# Aviation snips: one-hand shears for sheet metal

## Who and why
Roofers and duct fitters cut sheet in straight lines and wide curves with one gloved hand, while the other holds the work. Thick sheet tires the hand, most of all near the tips.

## Cutting
- Cold-rolled steel to 1.2 mm and stainless to 0.7 mm, over the whole cutting length
- Squeeze of at most 300 N, measured 40 mm from the ends of the grips
- At least 38 mm of cut per stroke; tips open at least 18 mm
- The sheet must not slide forward, and no burr is turned over

## Handling
- Opens by itself after each cut
- Stays shut when carried; locked and released by the thumb of the same hand
- At most 450 g
- Shut, it fits our tool-roll pocket: 260 x 75 x 35 mm (given)
- Hangs from a 4 mm hook, and what it hangs by stays on under a 100 N tug along the handle

## Strength and life
- A 400 N squeeze on something too hard to cut, anywhere in the jaws, bends or breaks nothing
- 100,000 squeezes without a broken part
- 30,000 cuts between adjustments, which the user makes with ordinary spanners
- Used in rain and dust; the owner wipes and oils it

## Business
- 300,000 a year
- Factory cost at most 6 euros
- We make hand tools. Tooling budget: 400,000 euros in all
- Final assembly is by hand at benches, with drivers, spanners and simple fixtures

## Design

## What the sheet asks of the hand

The worst cut is 1.2 mm steel at the tips, where the jaw is longest. Shearing between crossed edges takes τt²/(2 tan α). With 350 MPa and edges crossing at 16 degrees, that is 350 × 1.44 / 0.57 = 880 N. I add a fifth for friction and for bending the offcut, which gives 1.05 kN. At 57 mm from the pivot this is 60 N·m. Stainless of 0.7 mm needs less force, but a hard edge.

A single-pivot shear is the cheap answer. At the brief's limits, with a 260 mm tool and a 38 mm cut, its tips are 52 mm ahead of the pivot and the hand 168 mm behind. It needs 1.05 kN × 52 / 168 = 325 N, which is over the limit.

## Two levers in series

So each handle turns on a common nose pivot and pushes the tail of one blade. The nose pivot lies 23 mm behind the blade bolt. The tail pivots lie 52 mm behind the bolt and 24 mm apart. Near closure the handles turn 52/29 = 1.79 times as far as the blades. With the hand 130 mm behind the nose pivot, the squeeze is 60 / (1.79 × 0.130) = 258 N.

More gain is possible. With only 20 mm between nose and tail pivots the ratio is 2.6, but an 18 mm tip opening then swings the handles 53 degrees and puts the grips about 165 mm apart. No hand spans that. With 29 mm, the tips open 20 mm for 37 degrees of handle.

## Edges that meet at one point

A straight edge between the same ends would cross its mate at only about 5 degrees at the tips, and the force there would be about three times as high. I make the edge a slightly convex arc, which crosses at 11 degrees in the throat and 16 at the tips. Such angles can push an oily sheet forward, so the cutting land carries serrations of 1 mm pitch, 0.15 mm deep. The land is steep, at 75 degrees, and a 62 degree relief behind it lets the sheet pass.

Each inner face is ground with a set of 0.15 mm toward its mate. The blades then touch only where the edges cross and on a ride behind the bolt.

## Blades from one die

The jaw needs a deep spine, the boss is 7 mm thick and the tail is cranked into its handle. Milling that from plate wastes most of the steel at 600,000 blades a year. I forge 42CrMo4, temper it to 32 HRC for toughness and induction harden the edge and inner face to 56 HRC. Forging asks for a flat parting, 5 to 7 degrees of draft, and stock on the faces that are milled or ground.

The tips set the jaw's depth. At the levers' highest ratio, 2.08, a 400 N squeeze on a hard pin there gives 400 × 130 × 2.08 / 57 = 1.9 kN. The jaw is 6 mm deep 6.8 mm behind the tips, and sees 12,900 N·mm / 18 mm³ = 720 MPa. I estimate that the roots of the serrations double this to 1440 MPa, while the hardened edge yields at about 1600 MPa. A jaw 4.5 mm deep has only 8 mm³ there and sees 1600 MPa before the serrations count, so the roots of its last teeth would yield. The price is a blunter tip.

The cost and tooling limits decide the layout here. Both blades are the same forging, one turned over, and they differ only in the bolt hole.

## A bolt that keeps its setting

With a plain bolt and nut through both blades, every stroke would work at the setting. Instead the bolt screws into the back blade and turns with it, and the front blade turns on an 8.5 mm journal. A thin lock nut jams the thread. The 5/16-24 UNF thread moves 1.06 mm per turn, fine enough to set the wipe by feel.

A hard wire in the throat, 14 mm from the bolt, is the worst load. A wire just under 1 mm thick there holds the jaws almost fully open, where the ratio is 2.08, so 400 N gives 7.7 kN at the wire. With 2.2 kN from the tail, the bolt carries 9.9 kN, or about 285 MPa of shear across the 6.64 mm root of its thread, and bending over the 3 mm from the cutting plane to the tapped thread adds 9,900 × 3 / 28.7 = 1,030 MPa. It is made to grade 8 strength, which yields at about 900 MPa.

## Pressed handles and shoulder screws

Forged handles would need another heavy die and more steel. I press a channel from 1.5 mm C45 strip, then harden and blacken it. Its cheeks straddle the blade's tail and run on to the nose. At 400 N the weakest section, 37 mm ahead of the hand, sees 14,800 N·mm / 55 mm³ = 270 MPa. The channel's head stands 0.9 mm off the cutting plane, so two identical handles interleave at the nose with 0.3 mm between cheeks.

Bench assembly rules out riveting. The three joints are 5 mm shoulder screws, cold headed in 23MnB4 and zinc plated. Their M4 lock nuts tighten on the shoulder and leave 0.2 mm of end play. The tail screws carry at most 2.2 kN, or 56 MPa in double shear.

## Opening, stopping and locking

A torsion spring sits round the nose screw, between the cheeks, and its legs press the tails apart. Shut, it gives about 590 N·mm, which is 22 N at the tails and 5 N at the hand. Opening ends when the back of each handle meets a milled shoulder on its blade. Closing ends when heels on the tails meet, with the tips crossed by 0.8 mm.

The latch is a stamped hook between the tail screws. It turns on one and passes round a collar on the other, and the spring pulls that collar in behind a 0.6 mm barb. A full squeeze brings the screws 1.6 mm closer, which frees it. A wave washer holds the latch where the thumb leaves it. A thin plate over the noses grips two flats on the latch screw, so the screw cannot turn and drag the latch along. A lug on the plate stops the opened latch.

## Two kinds of grip

The thumb-side grip is one shot of soft TPE, stretched over barbs on the handle's edges. The finger-side grip carries the hanging hole, so a tug pulls it straight off the handle. It gets a hard polypropylene core that snaps over the last barbs, with a TPE cushion moulded on.

## Bought parts and order of assembly

Lock nuts, wave washer and spring spacer are bought.

1. Push the grips on to the handles.
2. Lay the spring and spacer, slack, in one nose; nest the other nose round them.
3. Add the plate, pivot screw and nut.
4. Slide in the blades; each tail pushes a spring leg ahead of it.
5. Add washer, latch, tail screws and nuts.
6. Screw in the bolt until the edges wipe, and jam its nut.

## Check against the brief

- **Squeeze:** 258 N by the sum above and 5 N for the spring, against 300 N; met on paper, to be tested in both metals.
- **Cut and opening:** the edge is 42.9 mm long. The jaws open only 1 mm at its throat end, so 1.2 mm sheet uses about 42 mm of it. The tips open 20 mm. Both met, against 38 and 18 mm.
- **Sliding and burr:** to be tested. I estimate that the 1.2 mm cut springs the blades 0.07 mm apart in the throat and 0.2 mm at the tips, where a burr is likeliest. That is a sixth of the sheet, where a tenth is usual, so the jaws must be stiffer there.
- **Opening by itself:** met on paper when oiled. The wipe presses the tips together with about 30 N; at a friction of 0.15 this, the ride and the bolt's head resist with about 0.6 N·m, and the spring gives 1.1 N·m about the bolt. A joint that has run dry may stick shut until it is oiled.
- **Lock:** carried, the spring holds the collar behind the barb, to be tested by dropping; a full squeeze clears the barb by about 1 mm; thumb reach in gloves is to be tested.
- **Mass:** 395 g of 450 g; met.
- **Pocket:** 250 x 68 x 30.5 mm over horns, latch tab and bolt end, in 260 x 75 x 35 mm; met.
- **Hook:** the hole passes 4.8 mm, for 4 mm; met. **Tug:** four barb faces of 0.7 x 1.5 mm at 30 MPa hold about 125 N; to be tested. The hole lies in the soft cushion, whose web and bond to the core are still to be worked out.
- **400 N on something hard:** at the tips, not shown: the tenth in hand at the roots of the last serrations rests on a guessed notch factor, to be worked out for their real radius; to be tested. Sample snips must stand a 400 N squeeze on a hardened pin at the tips without bent teeth. The bolt with a wire in the throat would bend: its journal must bear closely in the back blade, or it must be thicker, and then be tested.
- **100,000 squeezes:** to be tested. The spring reaches about 1200 MPa at full squeeze, with no reserve; its fatigue has to be calculated, and if it falls short the legs must be formed for 10 degrees less wind, which costs about a fifth of the force; there is no room between the cheeks for another turn.
- **30,000 cuts between adjustments:** to be tested. Two spanners reset the bolt.
- **Rain and dust:** the blades are bare steel, the handles and spring only blackened, and all rely on oil; the other steel parts that we make are coated. Dust in the joints is to be tested.
- **Cost and tooling:** not costed; both need quotes before release, against 6 and 400,000 euros. Shared blade forgings, identical handles and a one-shot thumb grip serve them.

One more point is open: fully open, the grips stand about 136 mm apart over their outsides where the squeeze is measured. A small hand has to start nearer the front. If gloved trials fail, stops set for 18 mm at the tips would bring this to about 127 mm.

design.py (build123d, millimetres) builds the pieces and their assembly, and ends with product, the parts list, where each made piece names the folder of its shop programs. Its other words: bodies: what moves as one, the first standing still; joins: how the copies of a body hold; joints: a tree, each at 0 in the pose drawn; after: joints that move first; holds_by: the pair that keeps a setting, or hand, or load; flexible: thin and springy; stops: copies that meet at the end of a range; loops: pins that close a linkage; springs: their two ends; order: each copy with the way it comes from, and how far; show: about six seconds of the product at work; stands: false if it is held, hung or bolted down; in_place: wound, tied or threaded where it sits; yearly: how many are made in a year; spec: the ratings, loads, sizes and flows of such a product.

FILE: design.py
"""Straight-cut aviation snips, latched.

The pieces are drawn with the blade bolt at the origin, the tips toward +x and the cutting plane at z = 0.
Outlines are lists of corners: x, y and radius.
"""
from functools import cache
from math import cos, radians, tan

from build123d import *


# Linkage
NOSE_X, TAIL_X, TAIL_Y, PIVOT_HOLE = -23, -52, 12, 5.2
NOSE, LEFT, RIGHT = (NOSE_X, 0), (TAIL_X, TAIL_Y), (TAIL_X, -TAIL_Y)
OPEN, SHUT, LATCH_SWING = 37, -3.2, 66.5  # degrees from the latched pose to the stops
TAIL_SWING, JAW_SWING = [-0.7, 8.8], [-1.8, 19.4]  # what the linkage makes of the handles' swing
OFFSET = 0.9  # tails and handle heads stand this far off the cutting plane, so that the noses interleave 0.3 apart

# Blade
TIP_X, SHOULDER_X = 56.8, -47.5
BOSS_T, TAIL_T, SPINE_T, TIP_T = 7, 9, 11.5, 4.5
EYE_T, EYE_R = 10, 5  # the milled pads on which the handle's cheeks bear
SEAT_Z, SEAT_R = BOSS_T + 0.3, 6.5  # the milled pad under the bolt's head or its nut
HEEL_X, HEEL_Y, EYE_Y = -60, -0.94, -18.3  # the heels meet to stop the closing
STOP_STOCK, STOP_CUTTER = 1.1, 5  # heel and shoulder are milled true to the holes
FORGED_HEEL, FORGED_SHOULDER = HEEL_Y + STOP_STOCK, SHOULDER_X - STOP_STOCK
SHOULDER_CUT = (SHOULDER_X - STOP_CUTTER / 2, EYE_Y - STOP_CUTTER / 2 - 0.2)
EDGE = [(14, -1.9), (35, -1.7), (TIP_X, 0.5)]  # an arc, from throat to tip
BLADE_JAW = [(13, -3.6, 6), (TIP_X + 0.1, -3.6, 2.6), (TIP_X + 0.1, 4.4, 2.6), (36, 8.8, 250), (-12.2, 14.7, 13), (-14.2, -10.8, 9.5)]
BLADE_EYE = [(TAIL_X, -6.8, 2), (-55, FORGED_HEEL, 2), (HEEL_X, FORGED_HEEL, 2), (HEEL_X, EYE_Y, 4), (FORGED_SHOULDER, EYE_Y, 2)]
BLADE_FLANK = [(FORGED_SHOULDER, -24.5, 3), (-16.5, -24.7, 70), (4, -11.6, 20)]
SPINE = [(12, BOSS_T, 8), (20, SPINE_T, 14), (42, 8.4, 60), (TIP_X + 1, TIP_T, 0)]  # seen from the side
CRANK_ANGLE, CRANK_TOP, CRANK_UNDER, CRANK_RUN = 28, -21, -23, 4  # the slanted step that brings the tail into its handle
FACE_END = CRANK_UNDER + 0.5  # where the ground inner face ends
JAW_SET, RIDE = 0.15, 13.3  # the jaw is ground with a set toward its mate, so the blades touch only where the edges cross and on the ride behind the bolt
WIPE = 0.02  # the bolt is drawn up until each tip is sprung back this far, by about 30 N
HOLLOW = (JAW_SET - WIPE) * RIDE / (RIDE + TIP_X)  # what the set leaves between each boss and the cutting plane
RIDE_FALL, JAW_FALL = HOLLOW / (RIDE * cos(radians(CRANK_ANGLE))), (HOLLOW + WIPE) / (TIP_X * cos(radians(CRANK_ANGLE)))  # slopes of the inner face, from the bolt
FORGE_DRAFT, FORGE_R, FACE_STOCK, EYE_STOCK = 5, 1.4, 1.2, 1.1
RELIEF_ANGLE, LAND_ANGLE, LAND_H = 62, 75, 2.5
TOOTH_PITCH, TOOTH_DEPTH = 1, 0.15  # serrations

# Handle
NOSE_R, BACK_X, BACK_Y, KNEE_X, KNEE_Y = 8, -49.1, 22.7, -84, 21.2
SHEET, SIDE_PLAY, SHANK_HALF, HANDLE_END = 1.5, 0.2, 5.15, -186
HALF = EYE_T / 2 + SIDE_PLAY + SHEET
SHANK_RISE, SHANK_TAPER, GRIP_WAY = 2, 0.6, 3  # degrees: the back, the cheeks, and the way a grip goes on
HEAD_ROWS = [(-10, 23.5, -OFFSET, HALF, 3.8), (BACK_X, BACK_Y, -OFFSET, HALF, 3.8), (-62, 22.1, -OFFSET, HALF, 4)]  # x, back, middle, half width, radius
HEAD_EDGE = [(-53, 1.7, 10), (-61, 1.7, 10)]
SHANK_EDGE = [(-95, 8.7, 0), (-132, 15.2, 60), (-178, 18.5, 20), (HANDLE_END, 20.5, 0)]
BARBS, BARB_FROM, BARB_PITCH, BARB_L, BARB_H = 5, 17, 6.5, 3, 0.7  # saw teeth on both cheeks' edges keep the grip on

# Grips: rows of x, inner side, outer side and half thickness
GRIP_ROWS = [(-82, 4, 24.5, 8.3), (-99, 7.2, 26, 8.3), (-116, 10.4, 27.8, 8.2), (-132, 12.5, 28.6, 8), (-148, 12.6, 28.2, 7.8), (-161, 12.8, 27.6, 7.6)]
THUMB_END = [(-172, 13.1, 27.4, 7.4), (-181, 14.3, 27.4, 7.1), (-187, 16.3, 27.2, 6.6), (-190.5, 17.7, 26.7, 5.6), (-192.3, 18.7, 25.3, 3.6), (-193, 20.3, 23.3, 1.2)]
FINGER_END = [(-169, 13, 27.5, 7.4), (-176, 13.6, 27.7, 7.2), (-182, 14.5, 28, 7), (-187, 15.4, 28, 6.7), (-190.3, 16.3, 26.8, 5.5), (-191.8, 17.4, 24.9, 3.4), (-192.4, 19.2, 22.8, 1.2)]
MOUTH = [(-80.5, 30, 0), (-99.5, 0, 0), (-70, 0, 0)]  # the slant cut off the open end
LIP = [(-100.8, 13, 2), (-100.8, 5.2, 1.8), (-96.7, 5, 2), (-90, 13, 2)]
THUMB_HORN = [(-117, 22, 2), (-112.3, 34.5, 2.5), (-106, 34.5, 2.5), (-107, 22, 2)]
FINGER_HORN = [(-107, 21, 2), (-94.2, 33, 2.5), (-88.3, 32.2, 2.2), (-94, 21, 2)]
HORN_HALF, HORN_BLEND, LIP_HALF, WEB_HALF = 3.6, 2, 5.4, 3.8
NOTCH_X, NOTCH_PITCH, NOTCH_R, NOTCH_SWEEP, NOTCH_FLOORS = -131, 18, 4.3, 16, (27.6, 27.2, 26.5)
PANEL_AT, PANEL_SIZE, PANEL_ANGLE, PANEL_DEPTH = (-116.5, 17.3), (32, 7.5), -8, 0.4
HANGER_WEB = [(-165, 16.5, 2), (-182.3, 7.4, 3), (-187, 7.7, 3), (-191.4, 10.4, 3), (-192.2, 21, 2), (-165, 22, 2)]
HANGER = [(-186.7, 10.5, 0.7), (-178.8, 14.4, 0.7), (-186.7, 18.3, 0.7)]
BARE_CORE = [(-78, 0, 0), (-78, 39, 0), (-96.8, 12, 1.5), (-131.5, 17.6, 2), (-136.5, 22, 2), (-160.5, 21, 2), (-176, 9, 0), (-176, 0, 0)]  # no cushion lies here
CORE_WALL, CORE_TIGHT, THUMB_TIGHT, END_ROOM = 1.2, 0.1, 0.35, 0.5  # tight: on each side of the handle
WINDOWS, WINDOW_L, WINDOW_W = 2, 3.6, 3  # in the core, under the cushion: the last barbs snap into them
CORE_EDGE = [SHANK_EDGE[0], (-125, 14, 0), (-162, 16.6, 0), (-165, 17.6, 0), *SHANK_EDGE[2:]]  # the hard core rides on the tips of the others
GRIP_TURN = Rot(0, 0, GRIP_WAY)  # a grip's own x runs along its pocket

# Link plate and latch
PLATE_T, LATCH_T, WASHER_GAP, BEND_RATIO = 1, 1.2, 0.7, 1.5
PLATE_NOSE_R, PLATE_EYE_R = 7.7, 8.3
PLATE_SIDE = [(-26.5, 10.6, 22), (-47.8, 10, 12), (-58, -2.5, 8)]
LUG_W, LUG_H, LUG_ROOT = 4, 3.8, Pos(RIGHT) * Rot(0, 0, 208) * Pos(PLATE_EYE_R + 0.1, 0)  # wide enough to bend and to stop a thumb
LATCH_EYE_R, LATCH_BACK = 6.8, -58.3
LATCH_FRONT = [(-46.8, -2.5, 30), (-47, 6.1, 1.8), (-57.3, 6.9, 3.3)]  # the slot leaves the collar free at full squeeze
LATCH_HOOK = [(-46.6, 15.8, 0.7), (-52.4, 23.6, 1.2), (LATCH_BACK, 14.3, 3), (LATCH_BACK, -5.5, 10)]
SEAT_PLAY, SEAT_FROM, BARB_AT = 0.1, 158, 54  # the hook's seat runs on past centre, to a barb 0.6 deep
TAB_W, TAB_H = 15, 5.5
TAB_ROOT = Pos(LATCH_BACK, 4.2) * Rot(0, 0, 180)  # the bend sets the tab back a little
OVAL_AT, OVAL_W, OVAL_L, OVAL_H = (TAIL_X, -1), 3, 7, 1.2

# Levels in the joints
CHEEK_Z = HALF + OFFSET
LATCH_Z = CHEEK_Z + PLATE_T + WASHER_GAP
HEAD_Z = LATCH_Z + LATCH_T

# Shoulder screws: 5 mm pins with M4 ends for ISO 10511 nuts, which are tightened on the shoulder and squeeze no joint
PIN_D, HEAD_D, HEAD_H, HEAD_RIM = 5, 9.6, 3.2, 1
CROSS_SPAN, CROSS_W, CROSS_WAIST, CROSS_DEPTH = 4.9, 0.9, 1.8, 2.3
SCREW_D, SCREW_PITCH, THREAD_L, UNDERCUT_D, UNDERCUT_L = 4, 0.7, 6.5, 3.1, 1
END_PLAY, HOOK_ROOM = 0.2, 0.8  # along each pin, and between the hook and the catch screw's head
NOSE_PIN, TAIL_PIN = 2 * CHEEK_Z + PLATE_T + END_PLAY, 2 * HALF + END_PLAY
COLLAR_D, COLLAR_FLATS, COLLAR_PLAY = 6.3, 5.2, 0.1  # the latch screw's flats sit in the link plate, so that it cannot turn and drag the latch
CATCH_COLLAR, LATCH_COLLAR = HEAD_Z + HOOK_ROOM - (HALF - OFFSET), HEAD_Z - CHEEK_Z - END_PLAY

# Blade bolt: 5/16-24 UNF with a 7/16 hexagon; it screws into the back blade, and its nut is jammed against that blade
BOLT_AF, BOLT_HEAD_H, CROWN_IN = 11.1, 4, 0.3
DASH_AT, DASH_FROM, DASH_L, DASH_W, DASH_H = 3.2, 36, 2.2, 0.9, 0.3
BOLT_D, BOLT_PITCH, BOLT_L, BOLT_NUT_AF, BOLT_NUT_H = 7.94, 25.4 / 24, 23, 12.7, 6.7
JOURNAL_D, BOLT_HOLE = 8.5, 8.6
JOURNAL_L, RUN_OUT, COUNTERBORE = SEAT_Z + 1, 1.1, 3  # the journal reaches into the back blade, and the thread has 0.9 to spare for adjusting
BOLT_THREAD_L, BOLT_BLANK = BOLT_L - JOURNAL_L - RUN_OUT, BOLT_D - 0.65 * BOLT_PITCH

# Torsion spring
WIRE, COIL_R, COIL_PITCH, LEG, TOE_IN = 1.8, 7.2, 1.85, 26, 1.6
TURNS = 3.5 + 2 * TOE_IN / 360
WIND = 56  # degrees past its free shape when latched; about 18 are left when open
LEG_Z = TURNS * COIL_PITCH / 2
LEG_TIP = (Rot(0, 0, TOE_IN) * Pos(-LEG, COIL_R)).position
SPACER_D, SPACER_L, SPACER_BORE = 11, 8, 5.3  # the coil's arbor

STANDING, HANGING = (Align.CENTER, Align.CENTER, Align.MIN), (Align.CENTER, Align.CENTER, Align.MAX)


def slope(angle):
    return tan(radians(angle))


def rounded(corners):
    """The face inside an outline."""
    with BuildSketch() as face:
        with BuildLine():
            FilletPolyline([c[:2] for c in corners], radius=[c[2] for c in corners], close=True)
        make_face()
    return face.face()


def through(start, corners, end):
    """The part of an outline that lies between two arcs."""
    return FilletPolyline(start, *[c[:2] for c in corners], end, radius=[c[2] for c in corners])


def drafted(face, up, down, angle):
    """A prism on both sides of the parting at z = 0, drafted away from it."""
    sides = []
    for height, parting in ((up, Plane.XY), (down, -Plane.XY)):
        with BuildPart() as side:
            extrude(face, height, dir=parting.z_dir)
            draft(side.faces().filter_by(Axis.Z, reverse=True), parting, angle)
        sides.append(side.part)
    return sides[0] + sides[1]


def rim(part, way):
    """The edges between a drafted part's walls and its top (1) or underside (-1)."""
    walls = part.faces().filter_by(lambda f: abs(f.normal_at().Z) < 0.2).edges()
    return [e for e in part.faces().filter_by(lambda f: way * f.normal_at().Z > 0.8).edges() if e in walls]


def edge_arc(inward=0):
    return Edge.make_three_point_arc(*[(x, y + inward) for x, y in EDGE])


def serrated_edge():
    """The cutting edge from the throat to just past the tip, a point for each crest and root."""
    arc = edge_arc()
    count = round(2 * arc.length / TOOTH_PITCH)
    points = [arc @ (k / count) + (0, TOOTH_DEPTH * (k % 2)) for k in range(count + 1)]
    return [(p.X, p.Y) for p in [*points, points[-1] + (arc % 1)]]


@cache
def blade_forging():
    top, under, eye = OFFSET + TAIL_T / 2, OFFSET - TAIL_T / 2, EYE_T / 2 + EYE_STOCK
    foot = edge_arc(LAND_H / slope(LAND_ANGLE) - LAND_H / slope(RELIEF_ANGLE))
    with BuildSketch() as mouth:  # the room in front of the edge
        with BuildLine():
            add(foot)
            add(through(foot @ 1, [(60, 0.4, 0), (60, -16, 0), (0, -16, 0), (12.6, (foot @ 0).Y, 2.5)], foot @ 0))
        make_face()
    with BuildPart() as forging:
        add(drafted(rounded(BLADE_JAW + BLADE_EYE + BLADE_FLANK), SPINE_T, TAIL_T / 2 + 0.2, FORGE_DRAFT))
        with BuildSketch(Plane.XZ):  # the boss, and the spine that rises from it and falls to the tip
            add(rounded([(-70, BOSS_T, 0), *SPINE, (60, 14, 0), (-70, 14, 0)]))
        extrude(amount=30, both=True, mode=Mode.SUBTRACT)
        with BuildSketch(Plane.XZ.rotated((0, 0, CRANK_ANGLE))):  # the crank, from above and below
            add(rounded([(-70, top, 0), (CRANK_TOP - CRANK_RUN, top, 3), (CRANK_TOP, BOSS_T, 3), (-10, BOSS_T, 0), (-10, 12, 0), (-70, 12, 0)]))
            add(rounded([(-70, under, 0), (CRANK_UNDER - CRANK_RUN, under, 2), (CRANK_UNDER, -FACE_STOCK, 2), (60, -FACE_STOCK, 0), (60, -6, 0), (-70, -6, 0)]))
        extrude(amount=50, both=True, mode=Mode.SUBTRACT)
        fillet(rim(forging.part, 1), FORGE_R)
        fillet(rim(forging.part, -1), FACE_STOCK)
        add(drafted(Pos(RIGHT) * Face(Wire.make_circle(EYE_R)), eye + OFFSET, eye - OFFSET, 7))
        extrude(Face(Wire.make_circle(SEAT_R)), SEAT_Z + EYE_STOCK, taper=7)
        add(Solid.extrude(mouth.face(), Vector(0.3, 1 / slope(RELIEF_ANGLE), 1) * 13), mode=Mode.SUBTRACT)  # the relief bevel
        add(Solid.extrude(mouth.face(), Vector(0, 2 * slope(FORGE_DRAFT), -1) * 4), mode=Mode.SUBTRACT)  # draft under it
    return forging.part


@cache
def ground_blade():
    """Both blades, but for the bolt's hole."""
    edge, up_land = serrated_edge(), Vector(0, 1 / slope(LAND_ANGLE), 1)
    land = Pos(-up_land) * Face(Wire.make_polygon([*edge[::-1], (edge[0][0], -5), (edge[-1][0], -5)]))
    with BuildPart() as blade:
        add(blade_forging())
        with BuildSketch(Plane.XZ.rotated((0, 0, CRANK_ANGLE))):  # the inner face, with its set
            Polygon((FACE_END, -3), (60, -3), (60, HOLLOW - 60 * JAW_FALL), (0, HOLLOW), (FACE_END, HOLLOW + FACE_END * RIDE_FALL))
        extrude(amount=40, both=True, mode=Mode.SUBTRACT)
        with Locations(Pos(Z=SEAT_Z + 1), *[Pos(*RIGHT, OFFSET + side * (EYE_T / 2 + 1)) for side in (1, -1)]):  # the three pads
            Cylinder(SEAT_R, 2, mode=Mode.SUBTRACT)
        with BuildSketch():  # the two stops
            with Locations((HEEL_X, HEEL_Y)):
                Rectangle(20, 3, align=(Align.CENTER, Align.MIN))
            with Locations(SHOULDER_CUT):
                Circle(STOP_CUTTER / 2)
                Rectangle(STOP_CUTTER, 8, align=(Align.CENTER, Align.MAX))
        extrude(amount=10, both=True, mode=Mode.SUBTRACT)
        add(Solid.extrude(land, up_land * 8), mode=Mode.SUBTRACT)  # the serrated land that cuts
        with Locations(RIGHT):
            Hole(PIVOT_HOLE / 2)
    return blade.part


def make_blade():
    with BuildPart() as blade:
        add(ground_blade())
        Hole(BOLT_HOLE / 2)
    return blade.part


def make_tapped_blade():
    with BuildPart() as blade:
        add(ground_blade())
        Hole(BOLT_D / 2)
        Cylinder(BOLT_HOLE / 2, 2 * COUNTERBORE, mode=Mode.SUBTRACT)
    return blade.part


def shank(x):
    """A row of the handle inside its grip, where the back is round."""
    half = SHANK_HALF - (KNEE_X - x) * slope(SHANK_TAPER)
    return x, KNEE_Y + (KNEE_X - x) * slope(SHANK_RISE), 0, half, half - 0.3


HANDLE_ROWS = [*HEAD_ROWS, shank(KNEE_X), shank(HANDLE_END - 4)]


def channel(rows, grow=0, foot=-14):
    """The solid within the handle's outer skin, grown or shrunk all round."""
    with BuildPart() as form:
        for x, back, middle, half, radius in rows:
            y, z, r = back + grow, half + grow, radius + grow
            with BuildSketch(Plane.YZ.offset(x)):
                add(rounded([(foot, middle - z, 0), (y, middle - z, r), (y, middle + z, r), (foot, middle + z, 0)]))
        loft(ruled=True)
    return form.part


def barb_places():
    """At the foot of each square face; x runs along the cheek's edge to the handle's end."""
    start, end = [Vector(corner[:2]) for corner in SHANK_EDGE[1:3]]
    return [Plane(start, x_dir=end - start, z_dir=(0, 0, 1)).location * Pos(BARB_FROM + k * BARB_PITCH, 0) for k in range(BARBS)]


def make_handle():
    corners = [(BACK_X, BACK_Y - 2.4, 0), (BACK_X, 30, 0), (HANDLE_END, 30, 0), *reversed(HEAD_EDGE + SHANK_EDGE)]
    with BuildPart() as handle:
        add(channel(HANDLE_ROWS))
        add(channel(HANDLE_ROWS, -SHEET, foot=-15), mode=Mode.SUBTRACT)
        with BuildSketch():  # the cheeks run on past the back, to the nose
            with BuildLine():
                nose = CenterArc(NOSE, NOSE_R, -109, 175)
                add(through(nose @ 1, corners, nose @ 0))
            make_face()
            with Locations(barb_places()):
                Polygon((0, -BARB_H), (2 * BARB_L, -BARB_H), (0, BARB_H), align=None)
        extrude(amount=10, both=True, mode=Mode.INTERSECT)
        with Locations(NOSE, LEFT):
            Hole(PIVOT_HOLE / 2)
    return handle.part


def sleeve(grow, draft_angle=0, floor=SHANK_EDGE):
    """The room that a handle takes in its grip, grown or shrunk all round and running on out of the mouth."""
    end = HANDLE_END - END_ROOM - max(grow, 0)
    edge = [(end if x == HANDLE_END else x, y - grow, r) for x, y, r in [HEAD_EDGE[-1][:2] + (0,), *floor]]
    side = rounded([*edge, (end, 30, 0), (edge[0][0], 30, 0)])
    with BuildPart() as room:
        add(channel([shank(BACK_X), shank(HANDLE_END - 4)], grow))
        add(drafted(side, 7, 7, draft_angle) if draft_angle else Solid.extrude(Pos(Z=-7) * side, (0, 0, 14)), mode=Mode.INTERSECT)
    return room.part


def grip_loft(rows):
    """Round toward the palm, squarer inside, and leaning in from the parting."""
    sections = []
    for x, inner, outer, half in rows:
        crown, lean = inner + 0.45 * (outer - inner), half * slope(2)
        with BuildLine() as section:
            for z in (half, -half):
                Bezier((x, inner, 0), (x, inner + lean, z), (x, crown, z), weights=[1, 1.9, 1])
                Bezier((x, crown, z), (x, outer - lean, z), (x, outer, 0), weights=[1, 0.95, 1])
        sections.append(section.wire())
    return Solid.make_loft(sections)


def pad(corners, half, radius):
    """A drafted lump with rounded edges."""
    with BuildPart() as lump:
        add(drafted(rounded(corners), half, half, 3))
        fillet(rim(lump.part, 1) + rim(lump.part, -1), radius)
    return lump.part


def grip_body(end, horn):
    with BuildPart() as body:
        add(grip_loft(GRIP_ROWS + end))
        add(pad(horn, HORN_HALF, 1.7))
        fillet(body.edges(Select.NEW), HORN_BLEND)
        add(pad(LIP, LIP_HALF, 1.4))
        add(drafted(rounded(MOUTH), 10, 10, -1), mode=Mode.SUBTRACT)
        with Locations(*[Pos(NOTCH_X - k * NOTCH_PITCH, y + NOTCH_R - NOTCH_SWEEP) for k, y in enumerate(NOTCH_FLOORS)]):
            Torus(NOTCH_SWEEP, NOTCH_R, rotation=(0, 90, -90), mode=Mode.SUBTRACT)
    return body.part


@cache
def thumb_body():
    floor = grip_loft([(x, inner, outer, half - PANEL_DEPTH) for x, inner, outer, half in GRIP_ROWS + THUMB_END])
    with BuildPart() as panels:  # a shallow one on each side
        with BuildSketch():
            with Locations(PANEL_AT):
                RectangleRounded(*PANEL_SIZE, 1.2, rotation=PANEL_ANGLE)
        extrude(amount=10, both=True)
        add(floor, mode=Mode.SUBTRACT)
    return grip_body(THUMB_END, THUMB_HORN) - panels.part


@cache
def finger_body():
    return grip_body(FINGER_END, FINGER_HORN) + pad(HANGER_WEB, WEB_HALF, 1.4) - drafted(rounded(HANGER), 9, 9, -2)


@cache
def core_room():
    """What the hard core takes of the finger grip."""
    window = Pos(WINDOW_L / 2 - 0.2, WINDOW_W / 2 - 0.8) * Face.make_rect(WINDOW_L, WINDOW_W)
    windows = [drafted(place * window, 7, 7, -1) for place in barb_places()[-WINDOWS:]]
    return drafted(rounded(BARE_CORE), 10, 10, 1.5) + (sleeve(CORE_WALL, draft_angle=1.5) - windows)


def make_thumb_grip():
    with BuildPart() as grip:
        add(GRIP_TURN * thumb_body())
        add(GRIP_TURN * sleeve(-THUMB_TIGHT), mode=Mode.SUBTRACT)
    return grip.part


def make_grip_core():
    with BuildPart() as core:
        add(GRIP_TURN * finger_body())
        add(GRIP_TURN * core_room(), mode=Mode.INTERSECT)
        add(GRIP_TURN * sleeve(-CORE_TIGHT, floor=CORE_EDGE), mode=Mode.SUBTRACT)
    return core.part


def make_grip_cushion():
    """The soft second shot, which bears on the fingers."""
    with BuildPart() as cushion:
        add(GRIP_TURN * finger_body())
        add(GRIP_TURN * core_room(), mode=Mode.SUBTRACT)
        add(GRIP_TURN * sleeve(-CORE_TIGHT, floor=CORE_EDGE), mode=Mode.SUBTRACT)
    return cushion.part

def upstand(root, t, width, height):
    """A tab bent up from sheet of thickness t; it leaves its root along the root's x."""
    r = BEND_RATIO * t
    with BuildPart() as tab:
        with BuildSketch(Plane.XZ):
            add(rounded([(-t, 0, 0), (r + t, 0, r + t), (r + t, height, 0), (r, height, 0), (r, t, r), (-t, t, 0)]))
        extrude(amount=width / 2, both=True)
    return root * tab.part


def plate_outline():
    with BuildSketch() as outline:
        with BuildLine():
            nose, eye = CenterArc(NOSE, PLATE_NOSE_R, -66, 126), CenterArc(RIGHT, PLATE_EYE_R, 165, 129)
            add(through(nose @ 1, PLATE_SIDE, eye @ 0))
            Line(eye @ 1, nose @ 0)
        make_face()
    return outline.face()

def keyed(grow=0):
    """The section of the latch screw's collar."""
    with BuildSketch() as section:
        Circle((COLLAR_D + grow) / 2)
        Rectangle(COLLAR_FLATS + grow, 2 * COLLAR_D, mode=Mode.INTERSECT)
    return section.face()


def make_link_plate():
    with BuildPart() as plate:
        extrude(plate_outline(), PLATE_T, dir=(0, 0, 1))
        add(upstand(LUG_ROOT, PLATE_T, LUG_W, LUG_H))  # stops the opened latch
        with Locations(NOSE):
            Hole(PIVOT_HOLE / 2)
        extrude(Pos(RIGHT) * keyed(COLLAR_PLAY), PLATE_T, mode=Mode.SUBTRACT)
    return plate.part


def latch_outline():
    with BuildSketch() as outline:
        with BuildLine():
            eye = CenterArc(RIGHT, LATCH_EYE_R, 173, 197)
            seat = CenterArc((TAIL_X, TAIL_Y - SEAT_PLAY), COLLAR_D / 2 + SEAT_PLAY, SEAT_FROM, BARB_AT - SEAT_FROM)
            add(through(eye @ 1, LATCH_FRONT, seat @ 0))
            add(through(seat @ 1, LATCH_HOOK, eye @ 0))
        make_face()
    return outline.face()


def make_latch():
    with BuildPart() as latch:
        extrude(latch_outline(), LATCH_T, dir=(0, 0, 1))
        add(upstand(TAB_ROOT, LATCH_T, TAB_W, TAB_H))  # for the thumb
        for z, mode in ((LATCH_T, Mode.ADD), (0, Mode.SUBTRACT)):  # the embossed oval
            with BuildSketch(Plane.XY.offset(z)):
                with Locations(OVAL_AT):
                    SlotOverall(OVAL_L + 2 * OVAL_H, OVAL_W + 2 * OVAL_H, rotation=90)
            extrude(amount=OVAL_H, taper=45, mode=mode)
        with Locations(RIGHT):
            Hole((COLLAR_D + COLLAR_PLAY) / 2)
    return latch.part


def cross_recess():
    arm = [(CROSS_SPAN / 2, -CROSS_W / 2), (CROSS_SPAN / 2, CROSS_W / 2), (CROSS_WAIST / 2, CROSS_WAIST / 2)]
    return [(x * c - y * s, x * s + y * c) for c, s in ((1, 0), (0, 1), (-1, 0), (0, -1)) for x, y in arm]


def screw(pin, collar=0):
    """The head's underside is at z = 0."""
    r, shoulder = SCREW_D / 2, -collar - pin
    tip, undercut = shoulder - THREAD_L, shoulder - UNDERCUT_L
    end = [(0, tip), (r - 0.5, tip), (r, tip + 0.5), (r, undercut), (UNDERCUT_D / 2, undercut), (UNDERCUT_D / 2, shoulder)]
    neck = [(COLLAR_D / 2, -collar), (COLLAR_D / 2, 0)] if collar else []
    with BuildPart() as part:
        with BuildSketch(Plane.XZ):
            with BuildLine():
                Polyline((0, HEAD_H), *end, (PIN_D / 2, shoulder), (PIN_D / 2, -collar), *neck, (HEAD_D / 2, 0), (HEAD_D / 2, HEAD_RIM))
                TangentArc((0, HEAD_H), (HEAD_D / 2, HEAD_RIM), tangent=(1, 0))
            make_face()
        revolve(axis=Axis.Z)
        with BuildSketch(Plane.XY.offset(HEAD_H)):
            Polygon(*cross_recess())
        extrude(amount=-CROSS_DEPTH, mode=Mode.SUBTRACT)
    return part.part


def make_pivot_screw():
    return screw(NOSE_PIN)


def make_catch_screw():
    return screw(TAIL_PIN, CATCH_COLLAR)


def make_latch_screw():
    with BuildPart() as part:
        add(screw(TAIL_PIN, LATCH_COLLAR))
        extrude(Face(Wire.make_circle(COLLAR_D)) - keyed(), LATCH_COLLAR, dir=(0, 0, -1), mode=Mode.SUBTRACT)
    return part.part


def hexagon(flats, height):
    with BuildPart() as part:
        with BuildSketch():
            RegularPolygon(flats / 2, 6, major_radius=False)
        extrude(amount=height)
        with BuildSketch(Plane.XZ):
            Polygon((0, 0), (flats, 0), (flats, height - (flats / 2 + CROWN_IN) * slope(30)), (flats / 2 - CROWN_IN, height), (0, height))
        revolve(axis=Axis.Z, mode=Mode.INTERSECT)
    return part.part


def grade_dashes():
    """The six that mark grade 8."""
    with BuildSketch() as dashes:
        with PolarLocations(DASH_AT, 6, start_angle=DASH_FROM):
            SlotOverall(DASH_L, DASH_W)
    return dashes.sketch


def make_blade_bolt():
    with BuildPart() as bolt:
        add(hexagon(BOLT_AF, BOLT_HEAD_H))
        Cylinder(JOURNAL_D / 2, JOURNAL_L, align=HANGING)
        Cylinder(BOLT_BLANK / 2, JOURNAL_L + RUN_OUT, align=HANGING)
        with Locations((0, 0, -BOLT_L)):
            Cylinder(BOLT_D / 2, BOLT_THREAD_L, align=STANDING)
        chamfer(bolt.edges().sort_by(Axis.Z)[0], 0.6)
        extrude(Pos(Z=BOLT_HEAD_H) * grade_dashes(), DASH_H)
    return bolt.part


def lock_nut(thread, flats, height):
    with BuildPart() as nut:
        add(hexagon(flats, height - 1.5))
        Cylinder(flats / 2 - 0.35, height, align=STANDING)
        fillet(nut.edges().sort_by(Axis.Z)[-1], 0.6)
        Hole(thread / 2)
    return nut.part


def make_blade_lock_nut():
    return lock_nut(BOLT_D, BOLT_NUT_AF, BOLT_NUT_H)


def make_lock_nut():
    return lock_nut(SCREW_D, 7, 5)


def ring(bore, outside, height):
    with BuildPart() as part:
        Cylinder(outside / 2, height, align=STANDING)
        Hole(bore / 2)
    return part.part


def make_wave_washer():
    return ring(6.4, 12, 0.5)


def make_spring_spacer():
    return ring(SPACER_BORE, SPACER_D, SPACER_L)


def make_torsion_spring():
    coil = Rot(0, 0, 90 + TOE_IN) * Edge.make_helix(COIL_PITCH, 2 * LEG_Z, COIL_R, (0, 0, -LEG_Z), lefthand=True)
    legs = [Vector(-1, side * slope(TOE_IN)).normalized() for side in (-1, 1)]
    with BuildPart() as spring:
        with BuildSketch(Plane(coil @ 0, z_dir=legs[0])):
            Circle(WIRE / 2)
        sweep(path=coil, is_frenet=True)
        for end, leg in zip(spring.faces().filter_by(GeomType.PLANE).sort_by(Axis.Z), legs):
            extrude(end, LEG, dir=leg)  # the legs press the tails apart
    return spring.part


POSE = Pos(0, 0, BOLT_L - SEAT_Z) * Rot(0, 0, 90)
OVER = Rot(180, 0, 0)  # turns a blade or handle into its mate
UP, DOWN = [0, 0, 1], [0, 0, -1]


def at(xy, z=0):
    return list((POSE * Pos(*xy, z)).position)


def way(x, y):
    return [-y, x, 0]


def thread(male, d, pitch, start, end):
    return [{"male": male, "d": d, "pitch": pitch, "from": [0, 0, start], "to": [0, 0, end]}]


def screw_thread(shoulder):
    return thread(True, SCREW_D, SCREW_PITCH, -shoulder - UNDERCUT_L, -shoulder - THREAD_L)


if __name__ == "__main__":
    handle, nut = make_handle(), make_lock_nut()
    assembly = Compound(children=[
        POSE * make_blade(),  # Blade-1
        POSE * OVER * make_tapped_blade(),  # Tapped blade-1
        POSE * Pos(Z=SEAT_Z) * Rot(0, 0, 24) * make_blade_bolt(),  # Blade bolt-1
        POSE * OVER * Pos(Z=SEAT_Z) * make_blade_lock_nut(),  # Blade lock nut-1
        POSE * OVER * handle,  # Handle-1
        POSE * handle,  # Handle-2
        POSE * OVER * GRIP_TURN.inverse() * make_grip_core(),  # Grip core-1
        POSE * OVER * GRIP_TURN.inverse() * make_grip_cushion(),  # Grip cushion-1
        POSE * GRIP_TURN.inverse() * make_thumb_grip(),  # Thumb grip-1
        POSE * Pos(NOSE) * make_torsion_spring(),  # Torsion spring-1
        POSE * Pos(*NOSE, OFFSET + SHEET - HALF) * make_spring_spacer(),  # Spring spacer-1
        POSE * Pos(Z=CHEEK_Z) * make_link_plate(),  # Link plate-1
        POSE * Pos(*RIGHT, LATCH_Z - WASHER_GAP) * make_wave_washer(),  # Wave washer-1
        POSE * Pos(Z=LATCH_Z) * make_latch(),  # Latch-1
        POSE * Pos(*NOSE, CHEEK_Z + PLATE_T) * Rot(0, 0, 20) * make_pivot_screw(),  # Pivot screw-1
        POSE * Pos(*RIGHT, HEAD_Z) * make_latch_screw(),  # Latch screw-1
        POSE * Pos(*LEFT, HEAD_Z + HOOK_ROOM) * Rot(0, 0, 40) * make_catch_screw(),  # Catch screw-1
        POSE * Pos(*NOSE, -CHEEK_Z - END_PLAY) * OVER * nut,  # Lock nut-1
        POSE * Pos(*RIGHT, OFFSET - HALF) * OVER * nut,  # Lock nut-2
        POSE * Pos(*LEFT, -CHEEK_Z - END_PLAY) * OVER * nut,  # Lock nut-3
    ])

product = {
    "name": "Aviation snips",
    "yearly": 300000,
    "stands": False,
    "pieces": {
        "Blade": {"folder": "blade", "material": "alloy steel 42CrMo4", "finish": "steel"},
        "Tapped blade": {"folder": "tapped_blade", "material": "alloy steel 42CrMo4", "finish": "steel",
                         "threads": thread(False, BOLT_D, BOLT_PITCH, COUNTERBORE, SEAT_Z)},
        "Handle": {"folder": "handle", "material": "steel C45", "finish": "blackened steel"},
        "Thumb grip": {"folder": "thumb_grip", "material": "TPE", "finish": "#ecd21e plastic"},
        "Grip core": {"folder": "grip_core", "material": "PP", "finish": "#ecd21e plastic"},
        "Grip cushion": {"folder": "grip_cushion", "material": "TPE", "finish": "#16171f plastic"},
        "Link plate": {"folder": "link_plate", "material": "steel C45", "finish": "#e0cc1e paint"},
        "Latch": {"folder": "latch", "material": "steel C45", "finish": "chrome"},
        "Pivot screw": {"folder": "pivot_screw", "material": "bolt steel 23MnB4", "finish": "zinc steel", "threads": screw_thread(NOSE_PIN)},
        "Latch screw": {"folder": "latch_screw", "material": "bolt steel 23MnB4", "finish": "zinc steel", "threads": screw_thread(LATCH_COLLAR + TAIL_PIN)},
        "Catch screw": {"folder": "catch_screw", "material": "bolt steel 23MnB4", "finish": "zinc steel", "threads": screw_thread(CATCH_COLLAR + TAIL_PIN)},
        "Torsion spring": {"folder": "torsion_spring", "material": "spring steel", "finish": "blackened steel", "flexible": True},
        "Blade bolt": {"folder": "blade_bolt", "material": "bolt steel 23MnB4", "finish": "zinc steel",
                       "threads": thread(True, BOLT_D, BOLT_PITCH, BOLT_THREAD_L - BOLT_L, -BOLT_L)},
        "Blade lock nut": {"bought": "thin nylon-insert lock nut 5/16-24 UNF", "material": "steel", "finish": "zinc steel", "grams": 4,
                           "threads": thread(False, BOLT_D, BOLT_PITCH, 0, BOLT_NUT_H - 1.5)},
        "Lock nut": {"bought": "ISO10511 M4"},
        "Wave washer": {"bought": "DIN137 M6"},
        "Spring spacer": {"bought": "round spacer M5 x 8, bore 5.3, outside 11", "material": "steel", "finish": "zinc steel", "grams": 4},
    },
    "bodies": {
        "right handle": ["Handle-1"],
        "left handle": ["Handle-2", "Thumb grip-1", "Catch screw-1", "Lock nut-3"],
        "front blade": ["Blade-1"],
        "back blade": ["Tapped blade-1", "Blade bolt-1", "Blade lock nut-1"],
        "latch": ["Latch-1"],
    },
    "joins": [
        ["Thumb grip-1", "Handle-2", "snap"],  # stretched over the barbs, it closes behind them
        ["Grip core-1", "Handle-1", "snap"],
        ["Grip cushion-1", "Grip core-1", "overmould"],
    ],
    "joints": [
        {"name": "handles", "type": "hinge", "on": "right handle", "moves": "left handle", "at": at(NOSE), "axis": DOWN, "range": [SHUT, OPEN],
         "after": {"latch": LATCH_SWING}},
        {"name": "tail", "type": "hinge", "on": "right handle", "moves": "front blade", "at": at(RIGHT), "axis": DOWN, "range": TAIL_SWING,
         "after": {"latch": LATCH_SWING}},
        {"name": "jaws", "type": "hinge", "on": "front blade", "moves": "back blade", "at": at((0, 0)), "axis": DOWN, "range": JAW_SWING,
         "after": {"latch": LATCH_SWING}},
        {"name": "latch", "type": "hinge", "on": "right handle", "moves": "latch", "at": at(RIGHT, LATCH_Z), "axis": UP, "range": [0, LATCH_SWING],
         "after": {"handles": SHUT}, "holds_by": ["Wave washer-1", "Latch-1"]},
    ],
    "loops": [{"between": ["left handle", "back blade"], "at": at(LEFT), "axis": UP}],
    "stops": [
        {"joint": "handles", "at": OPEN, "between": ["Handle-2", "Tapped blade-1"]},
        {"joint": "handles", "at": OPEN, "between": ["Handle-1", "Blade-1"]},
        {"joint": "handles", "at": SHUT, "between": ["Blade-1", "Tapped blade-1"]},
        {"joint": "latch", "at": 0, "between": ["Latch-1", "Catch screw-1"]},
        {"joint": "latch", "at": LATCH_SWING, "between": ["Latch-1", "Link plate-1"]},
    ],
    "springs": [{"copy": "Torsion spring-1", "from": ["front blade", at((NOSE_X + LEG_TIP.X, -LEG_TIP.Y), LEG_Z)],
                 "to": ["back blade", at((NOSE_X + LEG_TIP.X, LEG_TIP.Y), -LEG_Z)]}],
    "order": [
        {"put": ["Handle-1"]},
        {"group": "finger grip", "steps": [{"put": ["Grip core-1"]}, {"put": ["Grip cushion-1"], "in_place": "poured"}]},
        {"put": ["@finger grip"], "from": way(-1, -slope(GRIP_WAY)), "travel": 110},
        {"put": ["Torsion spring-1", "Spring spacer-1"], "from": way(1, 0), "travel": 40},  # they lie slack on the lower cheek until the pivot screw is in
        {"group": "left", "steps": [{"put": ["Handle-2"]}, {"put": ["Thumb grip-1"], "from": way(-1, slope(GRIP_WAY)), "travel": 110}]},
        {"put": ["@left"], "from": way(-1, 1), "travel": 60},
        {"put": ["Link plate-1"], "from": UP, "travel": 15},
        {"put": ["Pivot screw-1"], "from": UP, "travel": 30},
        {"put": ["Lock nut-1"], "from": DOWN, "travel": 15},
        {"put": ["Tapped blade-1"], "path": [way(12, 1.5), way(0, 40)]},  # each tail pushes a leg of the spring ahead of it
        {"put": ["Blade-1"], "path": [way(12, -1.5), way(0, -40)]},
        {"put": ["Wave washer-1"], "from": UP, "travel": 15},
        {"put": ["Latch-1"], "from": UP, "travel": 15},
        {"put": ["Latch screw-1", "Catch screw-1"], "from": UP, "travel": 30},
        {"put": ["Lock nut-2", "Lock nut-3"], "from": DOWN, "travel": 15},
        {"put": ["Blade bolt-1"], "from": UP, "travel": 25},
        {"put": ["Blade lock nut-1"], "from": DOWN, "travel": 12},
    ],
    "show": [
        {"move": {"handles": SHUT}, "seconds": 0.4},
        {"move": {"latch": LATCH_SWING}, "seconds": 0.7},
        {"move": {"handles": OPEN}, "seconds": 0.9},
        {"move": {"handles": SHUT}, "seconds": 1},
        {"move": {"handles": OPEN}, "seconds": 0.8},
        {"move": {"handles": SHUT}, "seconds": 1},
        {"move": {"latch": 0}, "seconds": 0.7},
        {"move": {"handles": 0}, "seconds": 0.4},
    ],
    "spec": {
        "size": [250, 68, None],
        "grams": 395,
        "work": [{"drive": "handles", "by": "hand", "out": "jaws", "travel": 21, "newtons": 60000}],  # shears 1.2 mm steel out to the tips
        "loads": [{"on": "Thumb grip-1", "newtons": 400, "way": way(0, -1), "at": at((NOSE_X - 130, 28))}],  # the hardest squeeze
    },
}
